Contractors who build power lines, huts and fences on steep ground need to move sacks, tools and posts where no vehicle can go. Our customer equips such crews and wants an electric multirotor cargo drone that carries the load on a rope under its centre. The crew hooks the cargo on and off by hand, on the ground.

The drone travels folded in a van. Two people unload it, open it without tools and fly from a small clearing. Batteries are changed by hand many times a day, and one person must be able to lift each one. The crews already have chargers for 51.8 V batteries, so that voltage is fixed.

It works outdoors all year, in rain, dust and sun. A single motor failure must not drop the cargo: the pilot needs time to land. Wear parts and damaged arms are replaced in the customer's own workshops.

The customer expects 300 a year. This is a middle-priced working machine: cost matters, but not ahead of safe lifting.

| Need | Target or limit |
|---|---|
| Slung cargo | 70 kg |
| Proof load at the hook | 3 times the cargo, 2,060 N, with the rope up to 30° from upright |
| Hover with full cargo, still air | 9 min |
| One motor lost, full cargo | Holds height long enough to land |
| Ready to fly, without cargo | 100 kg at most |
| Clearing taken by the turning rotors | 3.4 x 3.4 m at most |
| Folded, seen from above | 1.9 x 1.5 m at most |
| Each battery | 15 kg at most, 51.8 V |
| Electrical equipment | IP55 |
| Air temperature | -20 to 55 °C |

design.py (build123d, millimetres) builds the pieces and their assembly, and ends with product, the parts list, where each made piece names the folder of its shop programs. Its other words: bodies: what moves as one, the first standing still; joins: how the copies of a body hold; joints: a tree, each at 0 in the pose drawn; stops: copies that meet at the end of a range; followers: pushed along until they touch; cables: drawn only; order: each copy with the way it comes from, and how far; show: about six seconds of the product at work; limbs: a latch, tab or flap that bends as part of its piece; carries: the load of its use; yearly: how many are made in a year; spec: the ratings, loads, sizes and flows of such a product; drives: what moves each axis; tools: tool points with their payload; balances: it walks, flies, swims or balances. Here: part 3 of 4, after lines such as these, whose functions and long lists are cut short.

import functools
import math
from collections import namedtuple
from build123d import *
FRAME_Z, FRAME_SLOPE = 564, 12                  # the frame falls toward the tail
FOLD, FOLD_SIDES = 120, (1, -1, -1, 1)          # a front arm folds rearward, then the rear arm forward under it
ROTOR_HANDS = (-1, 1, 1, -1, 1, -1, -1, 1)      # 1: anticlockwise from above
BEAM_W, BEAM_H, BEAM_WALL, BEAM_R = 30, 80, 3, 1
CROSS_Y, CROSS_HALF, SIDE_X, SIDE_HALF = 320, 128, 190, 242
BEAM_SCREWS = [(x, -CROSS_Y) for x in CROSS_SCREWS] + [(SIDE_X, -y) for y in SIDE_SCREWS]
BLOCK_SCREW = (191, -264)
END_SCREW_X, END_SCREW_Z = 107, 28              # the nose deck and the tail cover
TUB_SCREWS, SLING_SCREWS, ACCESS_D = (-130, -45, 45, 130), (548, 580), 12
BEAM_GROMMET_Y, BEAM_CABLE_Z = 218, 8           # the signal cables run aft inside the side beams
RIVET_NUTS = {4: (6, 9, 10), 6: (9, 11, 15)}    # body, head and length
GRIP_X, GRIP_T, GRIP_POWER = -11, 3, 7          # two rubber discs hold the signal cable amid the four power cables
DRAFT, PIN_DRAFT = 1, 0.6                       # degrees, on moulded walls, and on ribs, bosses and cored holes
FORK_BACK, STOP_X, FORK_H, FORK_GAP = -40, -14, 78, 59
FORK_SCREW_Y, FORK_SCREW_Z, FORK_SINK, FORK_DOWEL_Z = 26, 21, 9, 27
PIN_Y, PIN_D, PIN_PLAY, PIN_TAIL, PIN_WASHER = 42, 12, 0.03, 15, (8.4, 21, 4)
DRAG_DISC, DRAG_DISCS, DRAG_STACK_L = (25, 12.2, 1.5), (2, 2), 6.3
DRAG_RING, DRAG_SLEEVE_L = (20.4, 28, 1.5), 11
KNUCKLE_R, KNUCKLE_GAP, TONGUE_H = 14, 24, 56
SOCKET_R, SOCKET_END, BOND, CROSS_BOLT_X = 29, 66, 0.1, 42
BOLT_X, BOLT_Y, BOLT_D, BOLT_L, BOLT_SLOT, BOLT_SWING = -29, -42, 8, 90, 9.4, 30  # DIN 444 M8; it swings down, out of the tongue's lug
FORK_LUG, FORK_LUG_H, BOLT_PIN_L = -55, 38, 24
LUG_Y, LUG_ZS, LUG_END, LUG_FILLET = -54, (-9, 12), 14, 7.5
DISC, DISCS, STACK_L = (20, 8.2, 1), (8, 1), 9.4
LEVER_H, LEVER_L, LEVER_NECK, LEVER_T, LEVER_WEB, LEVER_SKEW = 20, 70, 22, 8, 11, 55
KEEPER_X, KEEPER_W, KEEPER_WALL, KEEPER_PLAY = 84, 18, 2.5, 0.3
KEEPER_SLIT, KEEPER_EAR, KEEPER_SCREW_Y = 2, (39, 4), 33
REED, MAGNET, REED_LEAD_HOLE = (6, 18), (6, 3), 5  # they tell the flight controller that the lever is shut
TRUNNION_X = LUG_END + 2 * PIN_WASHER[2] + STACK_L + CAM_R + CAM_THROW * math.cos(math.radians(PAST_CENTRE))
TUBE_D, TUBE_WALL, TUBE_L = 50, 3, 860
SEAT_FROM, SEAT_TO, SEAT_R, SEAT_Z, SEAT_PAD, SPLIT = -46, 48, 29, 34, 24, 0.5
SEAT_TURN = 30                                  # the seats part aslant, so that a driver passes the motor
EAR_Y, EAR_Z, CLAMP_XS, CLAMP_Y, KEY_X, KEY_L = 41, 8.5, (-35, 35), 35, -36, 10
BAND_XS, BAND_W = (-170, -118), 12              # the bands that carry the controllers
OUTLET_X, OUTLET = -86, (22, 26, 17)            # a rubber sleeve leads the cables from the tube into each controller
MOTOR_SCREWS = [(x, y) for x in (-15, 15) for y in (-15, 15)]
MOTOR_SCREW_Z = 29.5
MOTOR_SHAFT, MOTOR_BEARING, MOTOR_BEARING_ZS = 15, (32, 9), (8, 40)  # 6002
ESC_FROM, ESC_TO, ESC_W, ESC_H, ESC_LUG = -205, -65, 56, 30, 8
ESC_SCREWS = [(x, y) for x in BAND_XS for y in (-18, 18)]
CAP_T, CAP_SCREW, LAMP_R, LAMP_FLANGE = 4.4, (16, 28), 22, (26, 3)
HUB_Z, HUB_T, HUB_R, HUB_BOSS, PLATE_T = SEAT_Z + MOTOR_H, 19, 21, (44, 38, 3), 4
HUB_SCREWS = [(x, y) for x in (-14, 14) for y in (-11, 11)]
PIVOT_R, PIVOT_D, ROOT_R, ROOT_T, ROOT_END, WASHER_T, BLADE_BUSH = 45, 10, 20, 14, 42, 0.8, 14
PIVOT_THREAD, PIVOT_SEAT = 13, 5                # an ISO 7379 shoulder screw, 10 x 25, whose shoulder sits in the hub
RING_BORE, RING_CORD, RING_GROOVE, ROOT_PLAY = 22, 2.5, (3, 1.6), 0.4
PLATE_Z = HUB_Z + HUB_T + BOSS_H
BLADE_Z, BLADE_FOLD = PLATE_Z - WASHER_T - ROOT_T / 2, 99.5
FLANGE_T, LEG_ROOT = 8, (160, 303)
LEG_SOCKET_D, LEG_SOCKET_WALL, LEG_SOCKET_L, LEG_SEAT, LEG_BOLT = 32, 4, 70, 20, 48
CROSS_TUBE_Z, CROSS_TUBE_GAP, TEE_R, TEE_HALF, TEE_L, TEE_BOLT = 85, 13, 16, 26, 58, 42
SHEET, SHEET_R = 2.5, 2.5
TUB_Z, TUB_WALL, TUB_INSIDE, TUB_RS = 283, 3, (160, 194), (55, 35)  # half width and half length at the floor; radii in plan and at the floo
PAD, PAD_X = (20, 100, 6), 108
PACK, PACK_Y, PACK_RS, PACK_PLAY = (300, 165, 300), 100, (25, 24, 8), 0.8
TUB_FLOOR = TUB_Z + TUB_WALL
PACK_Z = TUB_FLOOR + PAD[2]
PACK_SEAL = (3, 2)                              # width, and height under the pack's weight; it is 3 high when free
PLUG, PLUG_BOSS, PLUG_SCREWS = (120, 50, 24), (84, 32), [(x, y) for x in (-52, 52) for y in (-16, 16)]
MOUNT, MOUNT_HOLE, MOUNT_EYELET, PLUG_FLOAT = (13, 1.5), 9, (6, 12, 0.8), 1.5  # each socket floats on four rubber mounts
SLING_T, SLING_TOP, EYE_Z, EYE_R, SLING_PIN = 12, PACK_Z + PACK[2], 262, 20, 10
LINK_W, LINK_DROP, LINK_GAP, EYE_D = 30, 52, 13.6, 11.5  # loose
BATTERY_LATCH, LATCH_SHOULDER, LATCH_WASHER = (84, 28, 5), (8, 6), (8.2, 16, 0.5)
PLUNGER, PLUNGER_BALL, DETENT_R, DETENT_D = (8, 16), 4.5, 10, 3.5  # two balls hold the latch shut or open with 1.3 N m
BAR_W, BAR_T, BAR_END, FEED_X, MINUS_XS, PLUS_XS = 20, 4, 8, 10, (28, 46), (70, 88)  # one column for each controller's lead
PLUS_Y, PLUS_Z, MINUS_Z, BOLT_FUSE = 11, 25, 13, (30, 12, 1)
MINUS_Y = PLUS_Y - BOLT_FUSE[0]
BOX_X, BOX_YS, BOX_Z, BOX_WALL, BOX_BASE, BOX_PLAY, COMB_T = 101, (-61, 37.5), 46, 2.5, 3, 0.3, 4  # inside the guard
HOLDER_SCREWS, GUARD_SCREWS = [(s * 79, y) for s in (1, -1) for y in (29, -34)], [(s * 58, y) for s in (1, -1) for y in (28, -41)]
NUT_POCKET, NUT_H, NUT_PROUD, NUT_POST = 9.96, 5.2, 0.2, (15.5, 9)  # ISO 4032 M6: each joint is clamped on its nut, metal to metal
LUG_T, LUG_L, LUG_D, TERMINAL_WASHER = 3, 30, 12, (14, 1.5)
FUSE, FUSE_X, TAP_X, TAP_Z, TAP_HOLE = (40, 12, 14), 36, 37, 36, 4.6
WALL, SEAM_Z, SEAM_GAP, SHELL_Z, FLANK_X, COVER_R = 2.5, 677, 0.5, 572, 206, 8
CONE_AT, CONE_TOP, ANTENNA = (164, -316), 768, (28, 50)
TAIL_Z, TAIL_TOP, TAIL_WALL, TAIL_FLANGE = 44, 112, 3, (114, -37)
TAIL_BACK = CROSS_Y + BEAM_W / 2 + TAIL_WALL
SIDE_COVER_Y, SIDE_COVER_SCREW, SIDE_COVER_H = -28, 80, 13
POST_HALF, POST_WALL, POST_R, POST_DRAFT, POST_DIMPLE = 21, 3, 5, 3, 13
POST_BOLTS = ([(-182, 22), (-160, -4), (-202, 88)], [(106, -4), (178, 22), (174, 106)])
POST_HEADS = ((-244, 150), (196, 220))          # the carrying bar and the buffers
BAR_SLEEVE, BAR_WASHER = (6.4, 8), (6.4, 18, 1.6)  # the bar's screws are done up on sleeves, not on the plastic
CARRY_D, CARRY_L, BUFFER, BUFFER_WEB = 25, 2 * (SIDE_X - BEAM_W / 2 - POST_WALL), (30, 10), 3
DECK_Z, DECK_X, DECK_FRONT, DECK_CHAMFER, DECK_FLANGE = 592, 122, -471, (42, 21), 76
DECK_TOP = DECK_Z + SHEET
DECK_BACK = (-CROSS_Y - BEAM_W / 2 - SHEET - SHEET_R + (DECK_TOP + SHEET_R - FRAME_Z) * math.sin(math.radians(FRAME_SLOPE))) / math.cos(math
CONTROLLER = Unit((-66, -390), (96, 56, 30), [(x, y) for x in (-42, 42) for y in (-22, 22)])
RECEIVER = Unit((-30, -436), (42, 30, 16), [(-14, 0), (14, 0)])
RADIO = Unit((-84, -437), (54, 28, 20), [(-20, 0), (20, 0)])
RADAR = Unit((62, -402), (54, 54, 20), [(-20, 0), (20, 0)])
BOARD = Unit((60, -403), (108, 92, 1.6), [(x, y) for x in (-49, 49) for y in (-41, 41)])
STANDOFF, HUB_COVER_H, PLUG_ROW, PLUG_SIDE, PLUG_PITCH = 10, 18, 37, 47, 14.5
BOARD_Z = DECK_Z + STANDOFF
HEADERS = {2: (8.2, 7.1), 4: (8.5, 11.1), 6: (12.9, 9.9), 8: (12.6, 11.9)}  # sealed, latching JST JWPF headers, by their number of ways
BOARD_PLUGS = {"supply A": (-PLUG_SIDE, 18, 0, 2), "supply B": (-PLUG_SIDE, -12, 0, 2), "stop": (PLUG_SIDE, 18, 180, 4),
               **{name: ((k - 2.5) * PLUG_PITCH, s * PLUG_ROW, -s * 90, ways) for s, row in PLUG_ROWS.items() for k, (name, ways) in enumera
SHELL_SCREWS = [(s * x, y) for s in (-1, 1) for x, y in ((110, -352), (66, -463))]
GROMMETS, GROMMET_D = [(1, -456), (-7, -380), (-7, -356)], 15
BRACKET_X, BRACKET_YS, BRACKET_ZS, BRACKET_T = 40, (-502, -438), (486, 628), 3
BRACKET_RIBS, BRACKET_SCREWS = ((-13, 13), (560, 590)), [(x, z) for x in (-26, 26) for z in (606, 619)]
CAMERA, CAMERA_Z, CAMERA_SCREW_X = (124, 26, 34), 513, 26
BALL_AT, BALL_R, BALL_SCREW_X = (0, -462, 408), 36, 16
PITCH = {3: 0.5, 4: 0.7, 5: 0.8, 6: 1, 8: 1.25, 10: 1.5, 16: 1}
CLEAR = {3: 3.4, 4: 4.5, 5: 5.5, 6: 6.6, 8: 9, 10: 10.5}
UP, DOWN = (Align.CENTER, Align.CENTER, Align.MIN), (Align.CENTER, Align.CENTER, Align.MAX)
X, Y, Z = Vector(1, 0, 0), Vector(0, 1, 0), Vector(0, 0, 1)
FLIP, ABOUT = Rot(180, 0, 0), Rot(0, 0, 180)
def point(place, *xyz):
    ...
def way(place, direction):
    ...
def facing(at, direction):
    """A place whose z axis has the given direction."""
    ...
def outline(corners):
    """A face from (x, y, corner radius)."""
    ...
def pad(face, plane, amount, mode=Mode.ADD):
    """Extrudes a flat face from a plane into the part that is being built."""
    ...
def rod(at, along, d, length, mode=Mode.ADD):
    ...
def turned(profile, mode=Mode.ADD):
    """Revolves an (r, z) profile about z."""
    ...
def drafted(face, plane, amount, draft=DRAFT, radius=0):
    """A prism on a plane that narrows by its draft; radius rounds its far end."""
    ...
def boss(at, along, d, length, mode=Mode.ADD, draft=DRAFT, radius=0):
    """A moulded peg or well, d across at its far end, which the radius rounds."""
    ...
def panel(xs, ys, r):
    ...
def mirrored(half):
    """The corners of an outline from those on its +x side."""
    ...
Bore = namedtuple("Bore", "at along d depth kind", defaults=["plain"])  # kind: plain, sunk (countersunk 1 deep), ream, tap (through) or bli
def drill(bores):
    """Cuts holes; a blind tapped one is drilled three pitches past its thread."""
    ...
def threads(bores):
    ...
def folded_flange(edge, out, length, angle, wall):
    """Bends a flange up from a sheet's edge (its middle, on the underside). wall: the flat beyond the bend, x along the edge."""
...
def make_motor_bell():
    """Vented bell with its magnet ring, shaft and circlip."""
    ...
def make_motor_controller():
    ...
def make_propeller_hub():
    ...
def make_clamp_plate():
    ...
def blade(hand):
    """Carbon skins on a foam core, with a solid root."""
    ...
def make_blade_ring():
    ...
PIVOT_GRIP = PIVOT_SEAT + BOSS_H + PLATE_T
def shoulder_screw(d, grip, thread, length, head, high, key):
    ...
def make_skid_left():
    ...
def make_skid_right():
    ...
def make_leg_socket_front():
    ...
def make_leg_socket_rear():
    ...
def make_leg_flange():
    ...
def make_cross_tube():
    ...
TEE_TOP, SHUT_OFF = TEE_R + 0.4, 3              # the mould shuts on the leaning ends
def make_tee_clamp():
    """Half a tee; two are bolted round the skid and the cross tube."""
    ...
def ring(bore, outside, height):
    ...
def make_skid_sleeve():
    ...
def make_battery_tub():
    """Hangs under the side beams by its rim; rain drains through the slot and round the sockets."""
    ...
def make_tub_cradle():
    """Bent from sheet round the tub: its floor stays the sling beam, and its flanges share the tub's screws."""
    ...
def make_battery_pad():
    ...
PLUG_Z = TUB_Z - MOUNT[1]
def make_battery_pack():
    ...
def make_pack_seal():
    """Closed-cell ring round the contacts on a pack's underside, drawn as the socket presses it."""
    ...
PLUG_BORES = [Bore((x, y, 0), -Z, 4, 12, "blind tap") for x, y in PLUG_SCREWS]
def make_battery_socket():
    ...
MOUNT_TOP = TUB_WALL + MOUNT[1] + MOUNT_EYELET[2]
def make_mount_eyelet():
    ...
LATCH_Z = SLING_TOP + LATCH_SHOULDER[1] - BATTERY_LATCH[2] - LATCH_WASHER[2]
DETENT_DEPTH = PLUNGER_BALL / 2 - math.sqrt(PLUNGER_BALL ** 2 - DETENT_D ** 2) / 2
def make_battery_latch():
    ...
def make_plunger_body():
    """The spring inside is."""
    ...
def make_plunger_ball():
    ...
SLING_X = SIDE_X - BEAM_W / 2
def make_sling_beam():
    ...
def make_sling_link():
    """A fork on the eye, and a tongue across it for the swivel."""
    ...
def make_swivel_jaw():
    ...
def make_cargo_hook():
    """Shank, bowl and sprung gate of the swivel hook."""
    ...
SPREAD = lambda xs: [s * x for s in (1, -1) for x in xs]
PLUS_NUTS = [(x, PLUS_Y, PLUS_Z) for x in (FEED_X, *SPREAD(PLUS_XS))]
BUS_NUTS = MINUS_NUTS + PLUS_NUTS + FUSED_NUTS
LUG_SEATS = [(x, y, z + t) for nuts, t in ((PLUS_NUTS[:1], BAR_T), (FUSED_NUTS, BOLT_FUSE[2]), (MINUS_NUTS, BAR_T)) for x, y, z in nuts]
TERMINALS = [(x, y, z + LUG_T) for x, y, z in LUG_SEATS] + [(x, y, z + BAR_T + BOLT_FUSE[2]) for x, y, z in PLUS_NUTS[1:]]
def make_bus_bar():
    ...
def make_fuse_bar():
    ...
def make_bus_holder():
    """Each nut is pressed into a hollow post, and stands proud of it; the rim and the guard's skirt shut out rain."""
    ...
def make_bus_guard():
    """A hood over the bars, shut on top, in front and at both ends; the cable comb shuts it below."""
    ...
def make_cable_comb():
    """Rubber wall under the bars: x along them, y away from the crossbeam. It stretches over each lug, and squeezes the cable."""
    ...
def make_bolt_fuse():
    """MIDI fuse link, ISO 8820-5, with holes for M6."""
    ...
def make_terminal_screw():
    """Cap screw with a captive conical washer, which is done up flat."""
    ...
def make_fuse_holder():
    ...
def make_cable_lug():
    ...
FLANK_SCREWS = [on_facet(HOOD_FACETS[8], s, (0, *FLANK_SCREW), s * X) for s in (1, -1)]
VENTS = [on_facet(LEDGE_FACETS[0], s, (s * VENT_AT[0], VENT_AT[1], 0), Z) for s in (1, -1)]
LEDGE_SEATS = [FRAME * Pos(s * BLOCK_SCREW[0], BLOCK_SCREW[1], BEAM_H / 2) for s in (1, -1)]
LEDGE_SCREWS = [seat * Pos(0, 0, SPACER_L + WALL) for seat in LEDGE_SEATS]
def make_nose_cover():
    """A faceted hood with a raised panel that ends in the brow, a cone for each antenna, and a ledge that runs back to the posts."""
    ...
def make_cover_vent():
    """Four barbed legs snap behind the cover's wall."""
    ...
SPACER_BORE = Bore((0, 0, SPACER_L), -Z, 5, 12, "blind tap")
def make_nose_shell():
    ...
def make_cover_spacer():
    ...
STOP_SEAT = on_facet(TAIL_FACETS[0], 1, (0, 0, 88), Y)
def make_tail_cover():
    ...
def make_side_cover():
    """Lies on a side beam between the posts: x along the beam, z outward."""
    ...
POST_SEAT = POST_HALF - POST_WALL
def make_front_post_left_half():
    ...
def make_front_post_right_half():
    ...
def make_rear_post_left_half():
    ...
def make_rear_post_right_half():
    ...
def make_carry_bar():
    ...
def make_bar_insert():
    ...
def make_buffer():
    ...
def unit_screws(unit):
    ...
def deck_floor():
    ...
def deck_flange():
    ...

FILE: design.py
def deck_tab():
    """Carries the camera bracket."""
    half, foot = BRACKET_X - 2, DECK_TOP + SHEET_R
    with BuildSketch() as tab:
        add(outline(mirrored([(half, 0, 0), (half, BRACKET_ZS[1] - foot, 5)])))
        with Locations(*[(x, z - foot) for x, z in BRACKET_SCREWS]):
            Circle(5.4 / 2, mode=Mode.SUBTRACT)
    return tab.sketch.face()


def deck_flanges():
    return [(DECK_FRONT * Y, -Y, 2 * (BRACKET_X - 2), 90, deck_tab()), (DECK_BACK * Y, Y, 2 * DECK_X, 90 - FRAME_SLOPE, deck_flange())]


def make_nose_deck():
    with BuildPart() as part:
        pad(deck_floor(), Plane.XY.offset(DECK_Z), SHEET)
        for edge, *flange in deck_flanges():
            folded_flange(edge + DECK_Z * Z, *flange)
    return part.part


def unit_bores(unit):
    return [Bore((x, y, 0), Z, 3, 7, "blind tap") for x, y in unit.screws]


def cased(unit, fins=0):
    w, d, h = unit.size
    with BuildPart() as part:
        with BuildSketch():
            RectangleRounded(w, d, 4)
        extrude(amount=h)
        chamfer(part.edges().group_by(Axis.Z)[-1], 1)
        if fins:
            with Locations((-w / 6, 0, h)), GridLocations(6, 0, fins, 1):
                Box(3.5, d, 7, align=DOWN, mode=Mode.SUBTRACT)
        drill(unit_bores(unit))
    return part.part


def make_hub_board():
    with BuildPart() as part:
        with BuildSketch():
            RectangleRounded(*BOARD.size[:2], 3)
            with Locations(*BOARD.screws):
                Circle(1.6, mode=Mode.SUBTRACT)
        extrude(amount=BOARD.size[2])
    return part.part


def hub_cover_body(wall):
    w, d, t = BOARD.size
    grown = 3.3 - wall
    return drafted(panel((-w / 2 - grown, w / 2 + grown), (-d / 2 - grown, d / 2 + grown), 2 + grown), Plane.XY.offset(-t - 4), HUB_COVER_H + t + 4 - wall, PIN_DRAFT, 3 - wall)


def hub_cover_wells():
    with BuildPart() as part:
        for x, y in BOARD.screws:
            boss((x, y, HUB_COVER_H + 1), -Z, 6, HUB_COVER_H - 1, draft=PIN_DRAFT)
    return part.part


def make_hub_cover():
    """Stands on the board's corners, and is the pot for the board's silicone. Each header fills its own window, so the plugs and their latches stand clear above it."""
    with BuildPart() as part:
        add(hub_cover_body(0))
        add(hub_cover_body(2), mode=Mode.SUBTRACT)
        for x, y in BOARD.screws:
            boss((x, y, HUB_COVER_H - 1), -Z, 8.6, HUB_COVER_H - 1, draft=PIN_DRAFT)
        with BuildSketch(Plane.XY.offset(HUB_COVER_H)):
            for x, y, turn, ways in BOARD_PLUGS.values():
                with Locations((x, y)):
                    Rectangle(*(size + 0.6 for size in HEADERS[ways]), rotation=turn)
        extrude(amount=-2, mode=Mode.SUBTRACT)
        add(hub_cover_wells(), mode=Mode.SUBTRACT)
        drill([Bore((x, y, 0), Z, CLEAR[3], 2) for x, y in BOARD.screws])
    return part.part


BRACKET_BACK = DECK_FRONT - SHEET - SHEET_R
BRACKET_FRONT = BRACKET_BACK - BRACKET_T
BALL_SEAT = Pos(0, BRACKET_YS[1], BRACKET_ZS[0]) * Rot(-DRAFT, 0, 0) * Pos(0, BALL_AT[1] - BRACKET_YS[1], 0)
BRACKET_BORES = [Bore(point(BALL_SEAT, x, 0, 0), way(BALL_SEAT, Z), d, BRACKET_T) for x, d in ((-BALL_SCREW_X, CLEAR[3]), (0, 12), (BALL_SCREW_X, CLEAR[3]))]
CAMERA_TOP = CAMERA_Z + CAMERA[2] / 2 + 1


def bracket_rear():
    """What lies behind the bracket: the room over the ball's foot, and all beyond the cheeks' edges."""
    (low, top), rear, t = BRACKET_ZS, BRACKET_YS[1], BRACKET_T
    cheeks = [(rear, low - 50, 0), (rear, low + 12, 0), (BRACKET_BACK, low + 74, 0), (BRACKET_BACK, top + 50, 0), (rear + 60, top + 50, 0), (rear + 60, low - 50, 0)]
    with BuildPart() as part:
        pad(outline(cheeks), Plane.YZ.offset(-100), 200)
        floor = low + t + (rear - BRACKET_BACK) * math.tan(math.radians(DRAFT))
        pocket = panel((t - BRACKET_X, BRACKET_X - t), (floor - 1.4, top), 2)
        add(drafted(pocket, Plane.XZ.offset(-rear - 2), rear + 2 - BRACKET_BACK, radius=1))
    return part.part


def bracket_moulding():
    (front, rear), (low, top), t, (xs, zs) = BRACKET_YS, BRACKET_ZS, BRACKET_T, BRACKET_RIBS
    spans = lambda first, ribs, last: list(zip([first] + [v + 1 for v in ribs], [v - 1 for v in ribs] + [last]))
    with BuildPart() as part:
        add(drafted(panel((-BRACKET_X - 1, BRACKET_X + 1), (low, top + 1), 5), Plane.XZ.offset(-rear), rear - front))
        add(bracket_rear(), mode=Mode.SUBTRACT)
        pad(outline([(BRACKET_FRONT, low - 1, 0), (BRACKET_FRONT, CAMERA_TOP, 1), (front - 1, CAMERA_TOP + 0.5, 0), (front - 1, low - 1, 0)]), Plane.YZ.offset(-50), 100, Mode.SUBTRACT)
        for across in spans(2.2 - BRACKET_X, xs, BRACKET_X - 2.2):
            for up in spans(CAMERA_TOP + 2.5, zs, top - 2.2):
                cell = Rot(0, 0, 180) * panel(across, (-up[1], -up[0]), 2)
                add(drafted(cell, Plane((0, front, 0), x_dir=-X, z_dir=Y), BRACKET_FRONT - front, PIN_DRAFT, 1), mode=Mode.SUBTRACT)
        drill([Bore((x, BRACKET_BACK, z), -Y, CLEAR[4], t) for x, z in BRACKET_SCREWS])
        drill([Bore((x, BRACKET_BACK, CAMERA_Z), -Y, d, t) for x, d in ((-CAMERA_SCREW_X, CLEAR[3]), (0, 14), (CAMERA_SCREW_X, CLEAR[3]))])
    return part.part


def make_camera_bracket():
    """A ribbed box in the shell's recess, with the front camera under it and a foot for the ball behind."""
    with BuildPart() as part:
        add(bracket_moulding())
        drill(BRACKET_BORES)
    return part.part


CAMERA_BORES = [Bore((s * CAMERA_SCREW_X, 0, 0), -Y, 3, 8, "blind tap") for s in (1, -1)]
BALL_BORES = [Bore((s * BALL_SCREW_X, 0, 0), -Z, 3, 8, "blind tap") for s in (1, -1)]


def make_front_camera():
    w, d, h = CAMERA
    with BuildPart() as part:
        pad(outline(mirrored([(w / 2, -h / 2, 10), (w / 2, h / 2 - 8, 6), (w / 2 - 10, h / 2, 6)])), Plane.XZ, d)
        chamfer(part.edges().group_by(Axis.Y)[0], 2)
        pad(panel((-16, 16), (-12, 14), 5), Plane.XZ.offset(d), 6)
        for x, size, length in ((-44, 24, 3), (0, 18, 10), (44, 24, 3)):
            rod((x, -d, 0), -Y, size, length)
        drill([Bore((x, -d - z, 0), Y, size, 1.5) for x, z, size in ((-44, 3, 20), (0, 10, 12), (44, 3, 20))] + CAMERA_BORES)
    return part.part


def make_ball_camera():
    drop = BALL_AT[2] - BRACKET_ZS[0]
    with BuildPart() as part:
        turned([(0, 0), (21, 0), (21, -12), (13, -18), (13, drop), (0, drop)])
        with Locations((0, 0, drop)):
            Sphere(BALL_R, rotation=(0, 0, 90))
        drill([Bore((0, -BALL_R, drop), Y, 26, 5)] + BALL_BORES)
    return part.part


def make_antenna():
    with BuildPart() as part:
        Cylinder(ANTENNA[0] / 2, ANTENNA[1], align=DOWN)
    return part.part


def make_stop_switch():
    with BuildPart() as part:
        turned([(0, 18), (11, 17), (14, 13), (14, 10), (7, 10), (7, 4), (11, 4), (11, 0), (8, 0), (8, -20), (0, -20)])
    return part.part


def make_switch_nut():
    with BuildPart() as part:
        with BuildSketch():
            RegularPolygon(9.5, 6, major_radius=False)
            Circle(8, mode=Mode.SUBTRACT)
        extrude(amount=3)
    return part.part


def grommet(bore, hole, flange, t, wall):
    with BuildPart() as part:
        turned([(bore / 2, -t), (flange / 2, -t), (flange / 2, 0), (hole / 2, 0), (hole / 2, wall), (flange / 2, wall), (flange / 2, wall + t), (bore / 2, wall + t)])
    return part.part


# ================================================================ standard parts
CAP_HEADS = {3: (5.5, 2.5), 4: (7, 3), 5: (8.5, 4), 6: (10, 5), 8: (13, 6), 10: (16, 8)}
NUTS = {4: (7, 3.2, 5), 5: (8, 4.7, 6.2), 6: (10, 5.2, 7), 8: (13, 6.8, 9.2), 10: (16, 8.4, 11.4)}


def screw(d, length, head, high, top, key):
    with BuildPart() as part:
        turned([(0, high), (top / 2, high), (head / 2, high - min((head - top) / 2, 0.8 * high)), (head / 2, 0), (d / 2, 0), (d / 2, 0.1 * d - length), (0.4 * d, -length), (0, -length)])
        with BuildSketch(Plane.XY.offset(high)):
            RegularPolygon(key / 2, 6, major_radius=False)
        extrude(amount=-0.55 * high, mode=Mode.SUBTRACT)
    return part.part


@functools.cache
def cap_screw(d, length):
    head, key = CAP_HEADS[d]
    return screw(d, length, head, d, 0.9 * head, key)


@functools.cache
def button_screw(d, length):
    return screw(d, length, 1.9 * d, 0.55 * d, d, d / 2 + 0.5)


def tapping_screw(d, length):
    with BuildPart() as part:
        turned([(0, 3.5), (2.6, 3.5), (4, 2), (4, 0), (d / 2, 0), (d / 2, 0.8 * d - length), (0.4, -length), (0, -length)])
    return part.part


@functools.cache
def lock_nut(d):
    flats, body, high = NUTS[d]
    with BuildPart() as part:
        with BuildSketch():
            RegularPolygon(flats / 2, 6, major_radius=False)
        extrude(amount=body)
        Cylinder(0.46 * flats, high, align=UP)
        Hole(d / 2)
    return part.part


def hex_nut(d):
    flats, high, _ = NUTS[d]
    with BuildPart() as part:
        with BuildSketch():
            RegularPolygon(flats / 2, 6, major_radius=False)
        extrude(amount=high)
        Hole(d / 2)
    return part.part


def set_screw(d, length):
    with BuildPart() as part:
        turned([(0, 0), (d / 2, 0), (d / 2, 0.6 - length), (d / 2 - 0.6, -length), (0, -length)])
        with BuildSketch():
            RegularPolygon(d / 4, 6, major_radius=False)
        extrude(amount=-0.4 * length, mode=Mode.SUBTRACT)
    return part.part


def slug(d, length):
    with BuildPart() as part:
        Cylinder(d / 2, length, align=UP)
    return part.part


def dowel(d, length):
    with BuildPart() as part:
        Cylinder(d / 2, length, align=UP)
        chamfer(part.edges().filter_by(GeomType.CIRCLE), 0.1 * d)
    return part.part


def rivet_nut(d, grip, sunk):
    """As set: its head, flat or countersunk, on one side of a wall, and its bulge on the other."""
    body, head, length = RIVET_NUTS[d]
    top = [(d / 2 + 0.2, 0), (head / 2, 0), (body / 2, -1)] if sunk else [(d / 2 + 0.2, 1), (head / 2, 1), (head / 2, 0), (body / 2, 0)]
    with BuildPart() as part:
        turned(top + [(body / 2, -grip), (body / 2 + 1.2, -grip), (body / 2 + 1.2, -grip - 1.2), (body / 2, -grip - 1.2), (body / 2, -length),
                      (d / 2, -length), (d / 2, -grip - 2), (d / 2 + 0.2, -grip - 2)])
    return part.part


def clinch_nut(d, shank, body, high):
    with BuildPart() as part:
        Cylinder(body / 2, high, align=UP)
        Cylinder(shank / 2, 0.9, align=DOWN)
        Hole(d / 2)
    return part.part


# ================================================================ where each copy stands
SIDES = (1, -1)
HALF_TURN = [FRAME, FRAME * Rot(0, 180, 0), FRAME * FLIP, FRAME * ABOUT]
BUSES = [FRAME * turn * Plane((0, BEAM_W / 2 - CROSS_Y, 0), x_dir=-X, z_dir=Y).location for turn in (Location(), ABOUT)]
POSTS = [FRAME * Pos(s * SIDE_X, 0, 0) for s in SIDES]
SIDE_COVERS = [post * Plane((s * BEAM_W / 2, SIDE_COVER_Y, 0), x_dir=s * Y, z_dir=s * X).location for s, post in zip(SIDES, POSTS)]
TUB_NUTS = [post * Pos(0, y, -BEAM_H / 2) * FLIP for post in POSTS for y in TUB_SCREWS]
PLUGS = [Pos(0, s * PACK_Y, PLUG_Z) for s in (-1, 1)]
MOUNTS = [at * Pos(x, y, MOUNT[1]) for at in PLUGS for x, y in PLUG_SCREWS]
PINS = [root * Pos(0, side * PIN_Y, 0) * FLIP for root, side in zip(ROOTS, FOLD_SIDES)]
KEEPERS = [root * Pos(KEEPER_X, 0, 0) * Rot(0, 0, 90 - 90 * side) for root, side in zip(ROOTS, FOLD_SIDES)]
TRUNNIONS = [latch * Pos(TRUNNION_X, 0, 0) * Rot(90 - 90 * side, 0, 0) for latch, side in zip(LATCHES, FOLD_SIDES)]
TUBE_PLACES = [arm if side * sx > 0 else arm * FLIP for arm, side, (sx, _) in zip(ARMS, FOLD_SIDES, CORNERS)]
SWIVEL = Pos(0, 0, EYE_Z - LINK_DROP)
LAMPS = [head * Plane((SEAT_TO, 0, 0), x_dir=Y, z_dir=X).location for head in HEADS[::2]]
BUFFERS = [post * facing((s * POST_HALF, *POST_HEADS[1]), s * X) for s in SIDES for post in POSTS]
BAR_ENDS = [FRAME * facing((s * CARRY_L / 2, *POST_HEADS[0]), s * X) for s in SIDES]
BANDS = [head * Pos(x, 0, 0) for head in HEADS for x in BAND_XS]
LUGS = [bus * Pos(*seat) * Rot(0, 0, -90) for bus in BUSES for seat in LUG_SEATS]
FUSE_HOLDERS = [BUSES[0] * Pos(x, -BEAM_H / 2, -BEAM_W / 2) * FLIP for x in SPREAD([FUSE_X])]
AT = {
    "Corner block left": [FRAME, FRAME * FLIP],
    "Corner block right": [FRAME, FRAME * FLIP],
    "Crossbeam": [FRAME * turn * Pos(0, -CROSS_Y, 0) for turn in (Location(), ABOUT)],
    "Side beam left": [FRAME * Pos(SIDE_X, 0, 0)],
    "Side beam right": [FRAME * Pos(-SIDE_X, 0, 0)],
    "Beam grommet": [FRAME * facing((sx * (SIDE_X - BEAM_W / 2), sy * BEAM_GROMMET_Y, BEAM_CABLE_Z), sx * X) for sx in SIDES for sy in SIDES],
    "Side cover": SIDE_COVERS,
    "Side cover screw": [cover * Pos(s * SIDE_COVER_SCREW, 0, WALL) for cover in SIDE_COVERS for s in SIDES],

    "Beam screw, thread lock": [FRAME * Pos(sx * x, -sy * y, BEAM_H / 2) for sx, sy in CORNERS for x, y in BEAM_SCREWS],
    "Cable liner": [root * facing((STOP_X - 0.5, 0, 0), -X) for root in ROOTS],
    "Cable grip": [root * Plane.YZ.offset(GRIP_X + k * GRIP_T).location for root in ROOTS for k in (1, 0)],
    "Hinge fork": HINGES,
    "Fork dowel": [root * facing((FORK_BACK - 10, 0, s * FORK_DOWEL_Z), X) for root in ROOTS for s in SIDES],
    "Fork screw, thread lock": [root * facing((STOP_X - FORK_SINK, sy * FORK_SCREW_Y, sz * FORK_SCREW_Z), X) for root in ROOTS for sy, sz in CORNERS],
    "Hinge pin": [pin * Pos(0, 0, FORK_H / 2) for pin in PINS],
    "Drag ring": [pin * Pos(0, 0, TONGUE_H / 2) for pin in PINS],
    "Drag sleeve": [pin * Pos(0, 0, DRAG_Z) * FLIP for pin in PINS],
    "Drag springs": [pin * Pos(0, 0, DRAG_Z - DRAG_SLEEVE_L) * FLIP for pin in PINS],
    "Hinge washer": [pin * Pos(0, 0, FORK_H / 2 - PIN_GRIP) * FLIP for pin in PINS],
    "Hinge nut": [pin * Pos(0, 0, FORK_H / 2 - PIN_GRIP - PIN_WASHER[2]) * FLIP for pin in PINS],
    "Hinge tongue left": [HINGES[0], HINGES[3]],
    "Hinge tongue right": [HINGES[1], HINGES[2]],
    "Hinge bush": [hinge * Pos(0, PIN_Y, 0) * turn * Pos(0, 0, TONGUE_H / 2) for hinge in HINGES for turn in (Location(), FLIP)],
    "Arm tube left": TUBE_PLACES[::2],
    "Arm tube right": TUBE_PLACES[1::2],
    "Tube bolt": [root * Pos(CROSS_BOLT_X, 0, TONGUE_H / 2) for root in ROOTS],
    "Tube nut": [root * Pos(CROSS_BOLT_X, 0, -TONGUE_H / 2) * FLIP for root in ROOTS],
    "Swing bolt": [latch * Pos(BOLT_X, 0, 0) for latch in LATCHES],
    "Swing bolt pin": [hinge * facing((BOLT_X, FORK_LUG, 0), Y) for hinge in HINGES],
    "Latch washer": [hinge * facing((LUG_END + x, BOLT_Y, 0), X) for hinge in HINGES for x in (0, PIN_WASHER[2] + STACK_L)],
    "Latch springs": [hinge * facing((LUG_END + PIN_WASHER[2], BOLT_Y, 0), X) for hinge in HINGES],
    "Latch trunnion": TRUNNIONS,
    "Trunnion screw, thread lock": [trunnion * Pos(0, 0, LEVER_H / 2) for trunnion in TRUNNIONS],
    "Latch lever": [latch * Pos(TRUNNION_X, 0, 0) for latch in LATCHES],
    "Lever magnet": [latch * facing((KEEPER_X, LEVER_T / 2 - MAGNET_BORE.depth, 0), Y) for latch in LATCHES],
    "Lever keeper": KEEPERS,
    "Keeper screw": [keeper * Pos(*KEEPER_BORE.at) for keeper in KEEPERS],
    "Keeper nut": [keeper * Pos(0, KEEPER_SCREW_Y, -KEEPER_EAR[1]) * FLIP for keeper in KEEPERS],
    "Reed switch": [latch * facing((KEEPER_X - REED[1] / 2, REED_Z, 0), X) for latch in LATCHES],
    "Motor seat": HEADS,
    "Seat key": [head * Rot(SEAT_TURN, 0, 0) * Pos(KEY_X, 0, TUBE_D / 2 - TUBE_WALL) for head in HEADS],
    "Seat screw, thread lock": [head * Rot(SEAT_TURN, 0, 0) * Pos(x, -CLAMP_Y, EAR_Z) for head in HEADS for x in CLAMP_XS],
    "Controller band": BANDS,
    "Band screw, thread lock": [band * Pos(0, -CLAMP_Y, EAR_Z) for band in BANDS],
    "Outlet sleeve": [head * Pos(OUTLET_X, 0, SEAT_Z - OUTLET[2]) for head in HEADS],
    "Head cap": LAMPS,
    "Tip lamp": LAMPS,
    "Cap screw": [lamp * Pos(sx * CAP_SCREW[0], sy * CAP_SCREW[1], CAP_T) for lamp in LAMPS for sx, sy in CORNERS],
    "Motor stator": [head * Pos(0, 0, SEAT_Z) for head in HEADS],
    "Motor winding": [head * Pos(0, 0, SEAT_Z) for head in HEADS],
    "Motor bearing": [head * Pos(0, 0, SEAT_Z + z) for head in HEADS for z in MOTOR_BEARING_ZS],
    "Motor bell": [rotor * Pos(0, 0, SEAT_Z) for rotor in ROTORS],
    "Motor screw, thread lock": [head * Pos(x, y, MOTOR_SCREW_Z) * FLIP for head in HEADS for x, y in MOTOR_SCREWS],
    "Motor controller": [head * Pos(0, 0, SEAT_Z) for head in HEADS],
    "Controller screw, thread lock": [head * Pos(x, y, SEAT_Z + ESC_LUG) for head in HEADS for x, y in ESC_SCREWS],
    "Propeller hub": [rotor * Pos(0, 0, HUB_Z) for rotor in ROTORS],
    "Clamp plate": [rotor * Pos(0, 0, PLATE_Z) for rotor in ROTORS],
    "Hub screw, thread lock": [rotor * Pos(x, y, PLATE_Z + PLATE_T) for rotor in ROTORS for x, y in HUB_SCREWS],
    "Blade anticlockwise": [p * Rot(180 * (k // 2 % 2), 0, 0) for k, p in enumerate(PIVOTS) if ROTOR_HANDS[k // 2] > 0],
    "Blade clockwise": [p * Rot(180 * (k // 2 % 2), 0, 0) for k, p in enumerate(PIVOTS) if ROTOR_HANDS[k // 2] < 0],
    "Blade bush": [p * Pos(0, 0, -ROOT_T / 2) for p in PIVOTS],
    "Blade washer": [p * Pos(0, 0, z) for p in PIVOTS for z in (-ROOT_T / 2 - WASHER_T, ROOT_T / 2)],
    "Blade ring": [p * Pos(0, 0, HUB_Z + HUB_T - RING_GROOVE[1] + RING_CORD / 2 - BLADE_Z) for p in PIVOTS],
    "Blade screw, thread lock": [p * Pos(0, 0, PLATE_Z + PLATE_T - BLADE_Z) for p in PIVOTS],
    "Leg flange": [Pos(*way(FRAME, -Z) * (BEAM_H + FLANGE_T) / 2) * turn for turn in HALF_TURN],
    "Flange screw, thread lock": [FRAME * Pos(sx * x, -sy * y, -BEAM_H / 2 - FLANGE_T) * FLIP for sx, sy in CORNERS for x, y in BEAM_SCREWS + [BLOCK_SCREW]],
    "Leg socket front": LEGS[:2],
    "Leg socket rear": LEGS[2:],
    "Skid left": [Location()],
    "Skid right": [Location()],
    "Skid sleeve": [sleeve(k) for k in range(4)],
    "Cross tube": TEES[::2],
    "Tee clamp": [at * turn for at in TEES for turn in (Location(), FLIP)],
    "Leg bolt": [at * facing((0, LEG_SOCKET_D / 2, LEG_BOLT), Y) for at in LEGS],
    "Skid bolt": [at * Pos(x, 0, TEE_TOP) for at in TEES for x in (0, TEE_BOLT)],
    "Skid nut": [at * facing((0, -LEG_SOCKET_D / 2, LEG_BOLT), -Y) for at in LEGS] + [at * FLIP * Pos(x, 0, TEE_TOP) for at in TEES for x in (0, TEE_BOLT)],
    "Battery tub": [Location()],
    "Tub cradle": [Location()],
    "Tub nut": TUB_NUTS,
    "Tub washer": [nut * Pos(0, 0, TUB_WALL + SHEET) for nut in TUB_NUTS],
    "Tub screw, thread lock": [nut * Pos(0, 0, TUB_WALL + SHEET + 1.6) for nut in TUB_NUTS],
    "Battery pad": [Pos(sx * PAD_X, sy * PACK_Y, TUB_FLOOR) for sx, sy in CORNERS],
    "Battery socket": PLUGS,
    "Socket mount": MOUNTS,
    "Mount eyelet": MOUNTS,
    "Socket screw": [at * Pos(0, 0, MOUNT_TOP) for at in MOUNTS],
    "Battery pack": [Pos(0, s * PACK_Y, PACK_Z) for s in (-1, 1)],
    "Pack seal": [Pos(0, s * PACK_Y, PACK_Z - PACK_SEAL[1]) for s in (-1, 1)],
    "Battery latch": [Pos(0, 0, LATCH_Z)],
    "Detent plunger": [Pos(s * DETENT_R, 0, SLING_TOP) for s in SIDES],
    "Detent ball": [Pos(s * DETENT_R, 0, LATCH_Z + DETENT_DEPTH - PLUNGER_BALL / 2) for s in SIDES],
    "Thrust washer": [Pos(0, 0, LATCH_Z + BATTERY_LATCH[2])],
    "Latch screw, thread lock": [Pos(0, 0, SLING_TOP + LATCH_SHOULDER[1])],
    "Sling beam": [Location()],
    "Sling screw, thread lock": [facing((s * (SLING_X + BEAM_WALL), 0, z), s * X) for s in SIDES for z in SLING_SCREWS],
    "Sling link": [Pos(0, 0, EYE_Z)],
    "Sling bolt": [facing((0, -LINK_W / 2, EYE_Z), -Y), SWIVEL * facing((LINK_W / 2, 0, 0), X)],
    "Sling nut": [facing((0, LINK_W / 2, EYE_Z), Y), SWIVEL * facing((-LINK_W / 2, 0, 0), -X)],
    "Swivel jaw": [SWIVEL],
    "Cargo hook": [SWIVEL * Rot(0, 0, 90)],
    "Bus holder": BUSES,
    "Holder screw": [bus * Pos(x, y, BOX_BASE) for bus in BUSES for x, y in HOLDER_SCREWS],
    "Bus nut": [bus * Pos(x, y, z - NUT_H) * Rot(0, 0, 30) for bus in BUSES for x, y, z in BUS_NUTS],
    "Bus bar": [bus * Pos(0, MINUS_Y, MINUS_Z) for bus in BUSES],
    "Fuse bar": [bus * Pos(0, PLUS_Y, PLUS_Z) for bus in BUSES],
    "Controller fuse": [bus * Pos(x, y, z + BAR_T) for bus in BUSES for x, y, z in PLUS_NUTS[1:]],
    "Cable lug": LUGS,
    "Terminal screw": [bus * Pos(*at) for bus in BUSES for at in TERMINALS],
    "Cable comb": [bus * Plane.XZ.offset(-BOX_YS[0] - COMB_T).location for bus in BUSES],
    "Bus guard": BUSES,
    "Fuse holder": FUSE_HOLDERS,
    "Guard screw": [bus * Pos(x, y, BOX_Z + BOX_WALL) for bus in BUSES for x, y in GUARD_SCREWS],
    "Front post left half": POSTS,
    "Front post right half": POSTS,
    "Rear post left half": POSTS,
    "Rear post right half": POSTS,
    "Post bolt": [post * facing((s * POST_SEAT, y, z), s * X) for s, post in zip(SIDES, POSTS) for bolts in POST_BOLTS for y, z in bolts],
    "Post nut": [post * facing((-s * POST_SEAT, y, z), -s * X) for s, post in zip(SIDES, POSTS) for bolts in POST_BOLTS for y, z in bolts],
    "Carry bar": [FRAME * facing((-CARRY_L / 2, *POST_HEADS[0]), X)],
    "Bar insert": BAR_ENDS,
    "Bar sleeve": BAR_ENDS,
    "Bar washer": [end * Pos(0, 0, 2 * POST_SEAT) for end in BAR_ENDS],
    "Bar screw, thread lock": [end * Pos(0, 0, 2 * POST_SEAT + BAR_WASHER[2]) for end in BAR_ENDS],
    "Buffer": BUFFERS,
    "Buffer bolt": [at * Pos(0, 0, BUFFER_WEB) for at in BUFFERS[::3]],
    "Buffer nut": [at * Pos(0, 0, BUFFER_WEB) for at in BUFFERS[1:3]],
    "Nose deck": [Location()],
    "Deck screw, thread lock": [FRAME * facing((sx * END_SCREW_X, -CROSS_Y - BEAM_W / 2 - SHEET, sz * END_SCREW_Z), -Y) for sx, sz in CORNERS],
    "Deck nut": [Pos(x, y, DECK_TOP) for x, y in SHELL_SCREWS] + [facing((x, BRACKET_BACK + SHEET, z), Y) for x, z in BRACKET_SCREWS],
    "Grommet": [Pos(x, y, DECK_Z) for x, y in GROMMETS],
    "Flight controller": [Pos(*CONTROLLER.at, DECK_TOP)],
    "Satellite receiver": [Pos(*RECEIVER.at, DECK_TOP)],
    "Radio": [Pos(*RADIO.at, DECK_TOP)],
    "Radar altimeter": [Pos(*RADAR.at, DECK_Z) * FLIP],
    "Unit screw": [Pos(x, y, DECK_Z) * FLIP for unit in (CONTROLLER, RECEIVER, RADIO) for x, y in unit_screws(unit)] + [Pos(x, y, DECK_TOP) for x, y in unit_screws(RADAR)],
    "Standoff": [Pos(x, y, DECK_Z) for x, y in unit_screws(BOARD)],
    "Hub board": [Pos(*BOARD.at, BOARD_Z)],
    "Hub cover": [Pos(*BOARD.at, BOARD_Z + BOARD.size[2])],
    "Board screw": [Pos(x, y, BOARD_Z + BOARD.size[2] + 2) for x, y in unit_screws(BOARD)],
    "Camera bracket": [Location()],
    "Bracket screw": [facing((x, BRACKET_FRONT, z), -Y) for x, z in BRACKET_SCREWS],
    "Front camera": [Pos(0, BRACKET_FRONT, CAMERA_Z)],
    "Ball camera": [BALL_SEAT],
    "Camera screw": [facing((s * CAMERA_SCREW_X, BRACKET_BACK, CAMERA_Z), Y) for s in SIDES] + [BALL_SEAT * Pos(s * BALL_SCREW_X, 0, BRACKET_T) for s in SIDES],
    "Nose shell": [Location()],
    "Shell screw": [Pos(x, y, DECK_Z - 3) * FLIP for x, y in SHELL_SCREWS],
    "Shell nut": [at * Pos(0, 0, -WALL - 1) for at in FLANK_SCREWS],
    "Cover spacer": LEDGE_SEATS,
    "Nose cover": [Location()],
    "Cover vent": VENTS,
    "Antenna": [Pos(s * CONE_AT[0], CONE_AT[1], CONE_TOP - WALL) for s in SIDES],
    "Cover screw": FLANK_SCREWS,
    "Apron screw": LEDGE_SCREWS,
    "Tail cover": [FRAME],
    "Tail screw": [FRAME * facing((sx * END_SCREW_X, TAIL_BACK, sz * END_SCREW_Z), Y) for sx, sz in CORNERS],
    "Stop switch": [FRAME * STOP_SEAT],
    "Switch nut": [FRAME * STOP_SEAT * Pos(0, 0, -TAIL_WALL) * FLIP],
}


def copies(name, shape):
    return [place * shape for place in AT[name]]


if __name__ == "__main__":
    assembly = Compound(children=[
        *copies("Corner block left", make_corner_block_left()),  # Corner block left
        *copies("Corner block right", make_corner_block_right()),  # Corner block right
        *copies("Crossbeam", make_crossbeam()),  # Crossbeam
        *copies("Side beam left", make_side_beam_left()),  # Side beam left
        *copies("Side beam right", make_side_beam_right()),  # Side beam right
        *copies("Beam grommet", grommet(GROMMET_D - 3, GROMMET_D, GROMMET_D + 4, 1.5, BEAM_WALL)),  # Beam grommet
        *copies("Side cover", make_side_cover()),  # Side cover
        *copies("Side cover screw", tapping_screw(4.2, 13)),  # Side cover screw
        *copies("Beam screw, thread lock", cap_screw(5, 14)),  # Beam screw, thread lock
        *copies("Cable liner", make_cable_liner()),  # Cable liner
        *copies("Cable grip", make_cable_grip()),  # Cable grip
        *copies("Hinge fork", make_hinge_fork()),  # Hinge fork
        *copies("Fork dowel", dowel(6, 20)),  # Fork dowel
        *copies("Fork screw, thread lock", cap_screw(8, 30)),  # Fork screw, thread lock
        *copies("Hinge pin", make_hinge_pin()),  # Hinge pin
        *copies("Drag ring", make_drag_ring()),  # Drag ring
        *copies("Drag sleeve", make_drag_sleeve()),  # Drag sleeve
        *copies("Drag springs", disc_springs(DRAG_DISC, DRAG_DISCS, DRAG_STACK_L, True)),  # Drag springs
        *copies("Hinge washer", ring(*PIN_WASHER)),  # Hinge washer
        *copies("Hinge nut", lock_nut(8)),  # Hinge nut
        *copies("Hinge tongue left", make_hinge_tongue_left()),  # Hinge tongue left
        *copies("Hinge tongue right", make_hinge_tongue_right()),  # Hinge tongue right
        *copies("Hinge bush", make_hinge_bush()),  # Hinge bush
        *copies("Arm tube left", arm_tube(1)),  # Arm tube left
        *copies("Arm tube right", arm_tube(-1)),  # Arm tube right
        *copies("Tube bolt", cap_screw(6, 65)),  # Tube bolt
        *copies("Tube nut", lock_nut(6)),  # Tube nut
        *copies("Swing bolt", make_swing_bolt()),  # Swing bolt
        *copies("Swing bolt pin", dowel(8, BOLT_PIN_L)),  # Swing bolt pin
        *copies("Latch washer", ring(*PIN_WASHER)),  # Latch washer
        *copies("Latch springs", disc_springs(DISC, DISCS, STACK_L, False)),  # Latch springs
        *copies("Latch trunnion", make_latch_trunnion()),  # Latch trunnion
        *copies("Trunnion screw, thread lock", set_screw(5, 6)),  # Trunnion screw, thread lock
        *copies("Latch lever", make_latch_lever()),  # Latch lever
        *copies("Lever magnet", slug(*MAGNET)),  # Lever magnet
        *copies("Lever keeper", make_lever_keeper()),  # Lever keeper
        *copies("Keeper screw", button_screw(4, 16)),  # Keeper screw
        *copies("Keeper nut", lock_nut(4)),  # Keeper nut
        *copies("Reed switch", slug(*REED)),  # Reed switch
        *copies("Motor seat", make_motor_seat()),  # Motor seat
        *copies("Seat key", dowel(6, KEY_L)),  # Seat key
        *copies("Seat screw, thread lock", cap_screw(5, 16)),  # Seat screw, thread lock
        *copies("Controller band", make_controller_band()),  # Controller band
        *copies("Band screw, thread lock", cap_screw(5, 16)),  # Band screw, thread lock
        *copies("Outlet sleeve", ring(*OUTLET)),  # Outlet sleeve
        *copies("Head cap", make_head_cap()),  # Head cap
        *copies("Tip lamp", make_tip_lamp()),  # Tip lamp
        *copies("Cap screw", button_screw(3, 10)),  # Cap screw
        *copies("Motor stator", make_motor_stator()),  # Motor stator
        *copies("Motor winding", make_motor_winding()),  # Motor winding
        *copies("Motor bearing", make_motor_bearing()),  # Motor bearing
        *copies("Motor bell", make_motor_bell()),  # Motor bell
        *copies("Motor screw, thread lock", cap_screw(6, 14)),  # Motor screw, thread lock
        *copies("Motor controller", make_motor_controller()),  # Motor controller
        *copies("Controller screw, thread lock", cap_screw(4, 16)),  # Controller screw, thread lock
        *copies("Propeller hub", make_propeller_hub()),  # Propeller hub
        *copies("Clamp plate", make_clamp_plate()),  # Clamp plate
        *copies("Hub screw, thread lock", cap_screw(5, 45)),  # Hub screw, thread lock
        *copies("Blade anticlockwise", blade(1)),  # Blade anticlockwise
        *copies("Blade clockwise", blade(-1)),  # Blade clockwise
        *copies("Blade bush", ring(PIVOT_D + 0.04, BLADE_BUSH, ROOT_T)),  # Blade bush
        *copies("Blade washer", ring(PIVOT_D + 0.3, 34, WASHER_T)),  # Blade washer
        *copies("Blade ring", make_blade_ring()),  # Blade ring
        *copies("Blade screw, thread lock", shoulder_screw(PIVOT_D, PIVOT_GRIP, 8, PIVOT_THREAD, 16, 7, 5)),  # Blade screw, thread lock
        *copies("Leg flange", make_leg_flange()),  # Leg flange
        *copies("Flange screw, thread lock", cap_screw(5, 20)),  # Flange screw, thread lock
        *copies("Leg socket front", make_leg_socket_front()),  # Leg socket front
        *copies("Leg socket rear", make_leg_socket_rear()),  # Leg socket rear
        *copies("Skid left", make_skid_left()),  # Skid left
        *copies("Skid right", make_skid_right()),  # Skid right
        *copies("Skid sleeve", make_skid_sleeve()),  # Skid sleeve
        *copies("Cross tube", make_cross_tube()),  # Cross tube
        *copies("Tee clamp", make_tee_clamp()),  # Tee clamp
        *copies("Leg bolt", cap_screw(5, 40)),  # Leg bolt
        *copies("Skid bolt", cap_screw(5, 40)),  # Skid bolt
        *copies("Skid nut", lock_nut(5)),  # Skid nut
        *copies("Battery tub", make_battery_tub()),  # Battery tub
        *copies("Tub cradle", make_tub_cradle()),  # Tub cradle
        *copies("Tub nut", rivet_nut(6, BEAM_WALL, True)),  # Tub nut
        *copies("Tub washer", ring(6.4, 12, 1.6)),  # Tub washer
        *copies("Tub screw, thread lock", cap_screw(6, 20)),  # Tub screw, thread lock
        *copies("Battery pad", make_battery_pad()),  # Battery pad
        *copies("Battery socket", make_battery_socket()),  # Battery socket
        *copies("Socket mount", grommet(MOUNT_EYELET[0], MOUNT_HOLE, *MOUNT, TUB_WALL)),  # Socket mount
        *copies("Mount eyelet", make_mount_eyelet()),  # Mount eyelet
        *copies("Socket screw", button_screw(4, 16)),  # Socket screw
        *copies("Battery pack", make_battery_pack()),  # Battery pack
        *copies("Pack seal", make_pack_seal()),  # Pack seal
        *copies("Battery latch", make_battery_latch()),  # Battery latch
        *copies("Detent plunger", make_plunger_body()),  # Detent plunger
        *copies("Detent ball", make_plunger_ball()),  # Detent ball
        *copies("Thrust washer", ring(*LATCH_WASHER)),  # Thrust washer
        *copies("Latch screw, thread lock", shoulder_screw(*LATCH_SHOULDER, 6, 11, 13, 5.5, 4)),  # Latch screw, thread lock
        *copies("Sling beam", make_sling_beam()),  # Sling beam
        *copies("Sling screw, thread lock", cap_screw(6, 20)),  # Sling screw, thread lock
        *copies("Sling link", make_sling_link()),  # Sling link
        *copies("Sling bolt", cap_screw(10, 45)),  # Sling bolt
        *copies("Sling nut", lock_nut(10)),  # Sling nut
        *copies("Swivel jaw", make_swivel_jaw()),  # Swivel jaw
        *copies("Cargo hook", make_cargo_hook()),  # Cargo hook
        *copies("Bus holder", make_bus_holder()),  # Bus holder
        *copies("Holder screw", tapping_screw(4.2, 13)),  # Holder screw
        *copies("Bus nut", hex_nut(6)),  # Bus nut
        *copies("Bus bar", make_bus_bar()),  # Bus bar
        *copies("Fuse bar", make_fuse_bar()),  # Fuse bar
        *copies("Controller fuse", make_bolt_fuse()),  # Controller fuse
        *copies("Cable lug", make_cable_lug()),  # Cable lug
        *copies("Terminal screw", make_terminal_screw()),  # Terminal screw
        *copies("Cable comb", make_cable_comb()),  # Cable comb
        *copies("Bus guard", make_bus_guard()),  # Bus guard
        *copies("Fuse holder", make_fuse_holder()),  # Fuse holder
        *copies("Guard screw", tapping_screw(4.2, 13)),  # Guard screw
        *copies("Front post left half", make_front_post_left_half()),  # Front post left half
        *copies("Front post right half", make_front_post_right_half()),  # Front post right half
        *copies("Rear post left half", make_rear_post_left_half()),  # Rear post left half
        *copies("Rear post right half", make_rear_post_right_half()),  # Rear post right half
        *copies("Post bolt", button_screw(5, 45)),  # Post bolt
        *copies("Post nut", lock_nut(5)),  # Post nut
        *copies("Carry bar", make_carry_bar()),  # Carry bar
        *copies("Bar insert", make_bar_insert()),  # Bar insert
        *copies("Bar sleeve", ring(*BAR_SLEEVE, 2 * POST_SEAT)),  # Bar sleeve
        *copies("Bar washer", ring(*BAR_WASHER)),  # Bar washer
        *copies("Bar screw, thread lock", button_screw(6, 50)),  # Bar screw, thread lock
        *copies("Buffer", make_buffer()),  # Buffer
        *copies("Buffer bolt", button_screw(5, 55)),  # Buffer bolt
        *copies("Buffer nut", lock_nut(5)),  # Buffer nut
        *copies("Nose deck", make_nose_deck()),  # Nose deck
        *copies("Deck screw, thread lock", cap_screw(5, 20)),  # Deck screw, thread lock
        *copies("Deck nut", clinch_nut(4, 5.4, 7.9, 2)),  # Deck nut
        *copies("Grommet", grommet(GROMMET_D - 3, GROMMET_D, GROMMET_D + 4, 1.5, SHEET)),  # Grommet
        *copies("Flight controller", cased(CONTROLLER, 9)),  # Flight controller
        *copies("Satellite receiver", cased(RECEIVER)),  # Satellite receiver
        *copies("Radio", cased(RADIO, 4)),  # Radio
        *copies("Radar altimeter", cased(RADAR)),  # Radar altimeter
        *copies("Unit screw", button_screw(3, 8)),  # Unit screw
        *copies("Standoff", ring(3, 4.2, STANDOFF)),  # Standoff
        *copies("Hub board", make_hub_board()),  # Hub board
        *copies("Hub cover", make_hub_cover()),  # Hub cover
        *copies("Board screw", button_screw(3, 8)),  # Board screw
        *copies("Camera bracket", make_camera_bracket()),  # Camera bracket
        *copies("Bracket screw", button_screw(4, 10)),  # Bracket screw
        *copies("Front camera", make_front_camera()),  # Front camera
        *copies("Ball camera", make_ball_camera()),  # Ball camera
        *copies("Camera screw", cap_screw(3, 10)),  # Camera screw
        *copies("Nose shell", make_nose_shell()),  # Nose shell
        *copies("Shell screw", button_screw(4, 8)),  # Shell screw
        *copies("Shell nut", rivet_nut(4, WALL + 0.4, False)),  # Shell nut
        *copies("Cover spacer", make_cover_spacer()),  # Cover spacer
        *copies("Nose cover", make_nose_cover()),  # Nose cover
        *copies("Cover vent", make_cover_vent()),  # Cover vent
        *copies("Antenna", make_antenna()),  # Antenna
        *copies("Cover screw", button_screw(4, 16)),  # Cover screw
        *copies("Apron screw", button_screw(5, 12)),  # Apron screw
        *copies("Tail cover", make_tail_cover()),  # Tail cover
        *copies("Tail screw", cap_screw(5, 20)),  # Tail screw
        *copies("Stop switch", make_stop_switch()),  # Stop switch
        *copies("Switch nut", make_switch_nut()),  # Switch nut
    ])


# ================================================================ pieces
def made(name, material, finish, **more):
    return {name: {"folder": name.lower().replace(" ", "_"), "material": material, "finish": finish, **more}}


def bought(names, what, finish=None, **more):
    return {name: {"bought": what, **({"finish": finish} if finish else {}), **more} for name in names.split("; ")}


def stud(d, start, end):
    return [{"male": True, "d": d, "pitch": PITCH[d], "from": start, "to": end}]


AL60, AL70, AL52, STAINLESS = "aluminium 6061-T6", "aluminium 7075-T6", "aluminium 5052-H32", "stainless steel 303"
BLACK, OLIVE, BLUE, DARK = "#1c1d20 anodised", "#8b9078", "#1f4f9e plastic", "#232427 plastic"
MOTOR = "brushless outrunner motor, stator 114 x 36, 60 KV, 52 V 6 kW peak, sensorless, IP55 with open vents, potted windings and sealed bearings"
BLADE = "folding propeller blade 52 inch, carbon-epoxy, bushed, sold in balanced pairs"
MOUNT_SET = "anti-vibration rubber mount M4 with its steel eyelet"
PLUNGER_SET = "ball spring plunger M8 x 16, stainless, 1.5 stroke, 36 to 62 N, with thread-locking patch"
HOOK = "jaw swivel hook with safety gate, WLL 500 kg"
PIECES = {
    **made("Corner block left", AL70, BLACK, threads=threads(sum(block_bores(1), []))),
    **made("Corner block right", AL70, BLACK, threads=threads(sum(block_bores(-1), []))),
    **made("Crossbeam", AL60, BLACK), **made("Side beam left", AL60, BLACK), **made("Side beam right", AL60, BLACK),
    **made("Hinge fork", AL70, BLACK), **made("Hinge tongue left", AL70, BLACK), **made("Hinge tongue right", AL70, BLACK), **made("Latch lever", AL70, BLACK),
    **made("Hinge pin", "stainless steel 420", "stainless steel", threads=stud(8, [0, 0, -PIN_GRIP - PIN_RELIEF[1]], [0, 0, -PIN_GRIP - PIN_TAIL])),
    **made("Drag sleeve", STAINLESS, "stainless steel"), **made("Drag ring", "phenolic laminate", "#5a3a22 plastic"),
    **made("Latch trunnion", STAINLESS, "stainless steel", threads=threads(TRUNNION_BORES)),
    **made("Motor seat", AL60, BLACK), **made("Controller band", AL60, BLACK), **made("Propeller hub", AL70, BLACK), **made("Clamp plate", AL70, BLACK),
    **made("Skid left", AL60, "black paint"), **made("Skid right", AL60, "black paint"), **made("Cross tube", AL60, "black paint"),
    **made("Leg flange", AL60, "black paint"), **made("Leg socket front", AL60, "black paint"), **made("Leg socket rear", AL60, "black paint"),
    **made("Skid sleeve", "rubber EPDM", "black rubber"), **made("Battery pad", "rubber EPDM", "black rubber"), **made("Pack seal", "rubber EPDM", "black rubber"),
    **made("Cable grip", "rubber EPDM", "black rubber"), **made("Cable comb", "rubber EPDM", "black rubber"),
    **made("Nose deck", AL52, BLACK), **made("Tub cradle", AL52, BLACK), **made("Battery latch", "stainless steel 304", "stainless steel"),
    **made("Sling beam", AL70, BLACK), **made("Sling link", AL70, BLACK), **made("Carry bar", AL60, BLACK),
    **made("Bus bar", "copper", "tin"), **made("Fuse bar", "copper", "tin"), **made("Hub board", "FR4", "green plastic"),

    **{k: v for names, material, finish in (
        ("Nose cover; Nose shell; Tail cover; Front post left half; Front post right half; Rear post left half; Rear post right half", "ASA", f"{OLIVE} plastic"),
        ("Side cover; Head cap; Hub cover", "ASA", DARK), ("Cable liner; Lever keeper", "PA6", DARK),
        ("Battery tub; Tee clamp; Camera bracket", "PA6-GF30", DARK), ("Bus holder; Bus guard", "PA6-GF30 V0", DARK),
    ) for name in names.split("; ") for k, v in made(name, material, finish).items()},
    **bought("Cover spacer", "hexagon spacer M5 x 55, male and female, A2", "stainless steel", material="stainless steel", threads=stud(5, [0, 0, 0], [0, 0, -10]) + threads([SPACER_BORE])),
    **bought("Arm tube left; Arm tube right", "roll-wrapped carbon fibre tube 50 x 44, 860 long, glass outer ply", "#3a3d44 plastic", material="carbon fibre", grams=590),
    **bought("Blade anticlockwise; Blade clockwise", BLADE, BLUE, material="carbon fibre", grams=230),
    **bought("Blade bush", BLADE, "bronze", material="bronze"),
    **bought("Motor stator", MOTOR, BLACK, material="aluminium", grams=1130, threads=threads(STATOR_BORES)),
    **bought("Motor winding", MOTOR, "copper", material="copper", grams=440),
    **bought("Motor bearing", MOTOR, "steel", material="steel", grams=30),
    **bought("Motor bell", MOTOR, BLACK, material="aluminium", grams=660, threads=threads(BELL_BORES)),
    **bought("Motor controller", "potted motor controller ESC, 14S 60 V, 120 A lasting, 150 A peak, isolated PWM and enable inputs, with long leads", "#2b2d30 anodised", material="aluminium", grams=450),
    **bought("Tip lamp", "LED navigation lamp 12 V 2 W, sealed", "clear", material="PC", grams=45),
    **bought("Battery pack", "lithium polymer battery pack 14S 51.8 V 44 Ah, with BMS protection on CAN, thermistors, fuse and interlocked pre-charge switch", "#4a4f55 plastic", material="PC", grams=12500),
    **bought("Battery socket", "blind-mate battery socket 60 V, 300 A lasting, 700 A peak, with guide pins and six signal contacts", DARK, material="PA6-GF30", grams=260, threads=threads(PLUG_BORES)),
    **bought("Flight controller", "sealed flight controller with two IMUs, barometer, compass and two supply inputs, 5 V 4 W", "aluminium", material="aluminium", grams=190, threads=threads(unit_bores(CONTROLLER))),
    **bought("Satellite receiver", "sealed dual-antenna GNSS receiver 5 V 1 W", DARK, material="ABS", grams=30, threads=threads(unit_bores(RECEIVER))),
    **bought("Radio", "sealed control and video radio link 12 V 6 W, with its aerials", DARK, material="ABS", grams=60, threads=threads(unit_bores(RADIO))),
    **bought("Radar altimeter", "radar altimeter 12 V 2 W, sealed", DARK, material="PC", grams=80, threads=threads(unit_bores(RADAR))),
    **bought("Front camera", "sealed camera with two lamps 12 V 8 W", DARK, material="aluminium", grams=140, threads=threads(CAMERA_BORES)),
    **bought("Ball camera", "sealed ball camera 12 V 3 W", "black plastic", material="PC", grams=180, threads=threads(BALL_BORES)),
    **bought("Antenna", "helical GNSS antenna 28 x 50", DARK, material="ABS", grams=22),
    **bought("Stop switch", "latching emergency stop button 16 mm, two break contacts, sealed, 24 V 1 A", "red plastic", material="PA6", grams=20, threads=stud(16, [0, 0, -1], [0, 0, -12])),
    **bought("Switch nut", "panel nut M16x1, nickel-plated brass", "nickel", material="brass", threads=threads([Bore((0, 0, 0), Z, 16, 3, "tap")])),
    **bought("Swivel jaw; Cargo hook", HOOK, "zinc steel", material="steel"),
    **bought("Swing bolt", "swing bolt DIN 444 B M8x90, 10.9, zinc flake", "zinc steel", material="steel", threads=stud(8, [BOLT_L - 22, 0, 0], [BOLT_L, 0, 0])),
    **bought("Blade screw, thread lock", "shoulder screw ISO 7379 10x25 M8", "stainless steel", material="stainless steel", threads=stud(8, [0, 0, -PIVOT_GRIP], [0, 0, -PIVOT_GRIP - PIVOT_THREAD])),
    **bought("Latch screw, thread lock", "shoulder screw 8x6 M6, 12.9, zinc flake", "zinc steel", material="steel", threads=stud(6, [0, 0, -LATCH_SHOULDER[1]], [0, 0, -LATCH_SHOULDER[1] - 11])),
    **bought("Terminal screw", "cap screw M6x16 A2 with captive conical spring washer DIN 6908", "stainless steel", material="stainless steel", threads=stud(6, [0, 0, -2], [0, 0, TERMINAL_WASHER[1] - 16])),
    **bought("Detent plunger", PLUNGER_SET, "stainless steel", material="stainless steel", threads=stud(PLUNGER[0], [0, 0, 0], [0, 0, -PLUNGER[1]])),
    **bought("Detent ball", PLUNGER_SET, "stainless steel", material="stainless steel"),
    **bought("Socket mount", MOUNT_SET, "black rubber", material="rubber EPDM"), **bought("Mount eyelet", MOUNT_SET, "zinc steel", material="steel"),
    **bought("Thrust washer", "glass-filled PTFE washer 8x16x0.5", "white plastic", material="PTFE"),
    **bought("Controller fuse", "bolt-down MIDI fuse 150 A 70 V DC", "tin", material="copper", grams=6),
    **bought("Reed switch", "sealed reed switch 6 x 18, normally open, 24 V 0.1 A", DARK, material="PA6", grams=3), **bought("Lever magnet", "MAGNET 6x3"),
    **bought("Cover vent", "snap-in membrane vent for an 8 mm hole", "black plastic", material="PA6"),
    **bought("Latch springs", "8 disc springs DIN 2093 20 x 8.2 x 1, stainless, face to face, greased", "stainless steel", material="stainless steel"),
    **bought("Drag springs", "4 disc springs DIN 2093 25 x 12.2 x 1.5, stainless, in two nested pairs", "stainless steel", material="stainless steel"),
    **bought("Hinge washer; Latch washer", "thick washer DIN 7349 8.4 x 21 x 4 A2", "stainless steel", material="stainless steel"),
    **bought("Hinge bush", "flanged plain bush 12x14x15, PTFE-lined bronze", "bronze", material="bronze"),
    **bought("Blade washer", "glass-filled PTFE washer 10x34x0.8", "white plastic", material="PTFE"),
    **bought("Blade ring", "ORING 22x2.5", "black rubber", material="rubber EPDM"),
    **bought("Fuse holder", "sealed self-adhesive fuse holder, with a 5 x 20 fuse 4 A 125 V DC", DARK, material="PA6", grams=14),
    **bought("Cable lug", "tubular cable lug M6, tinned copper", "tin", material="copper", grams=14),
    **bought("Buffer", "rubber buffer 30 x 10 with a moulded-in steel washer", "#3a2f2a rubber", material="rubber"),
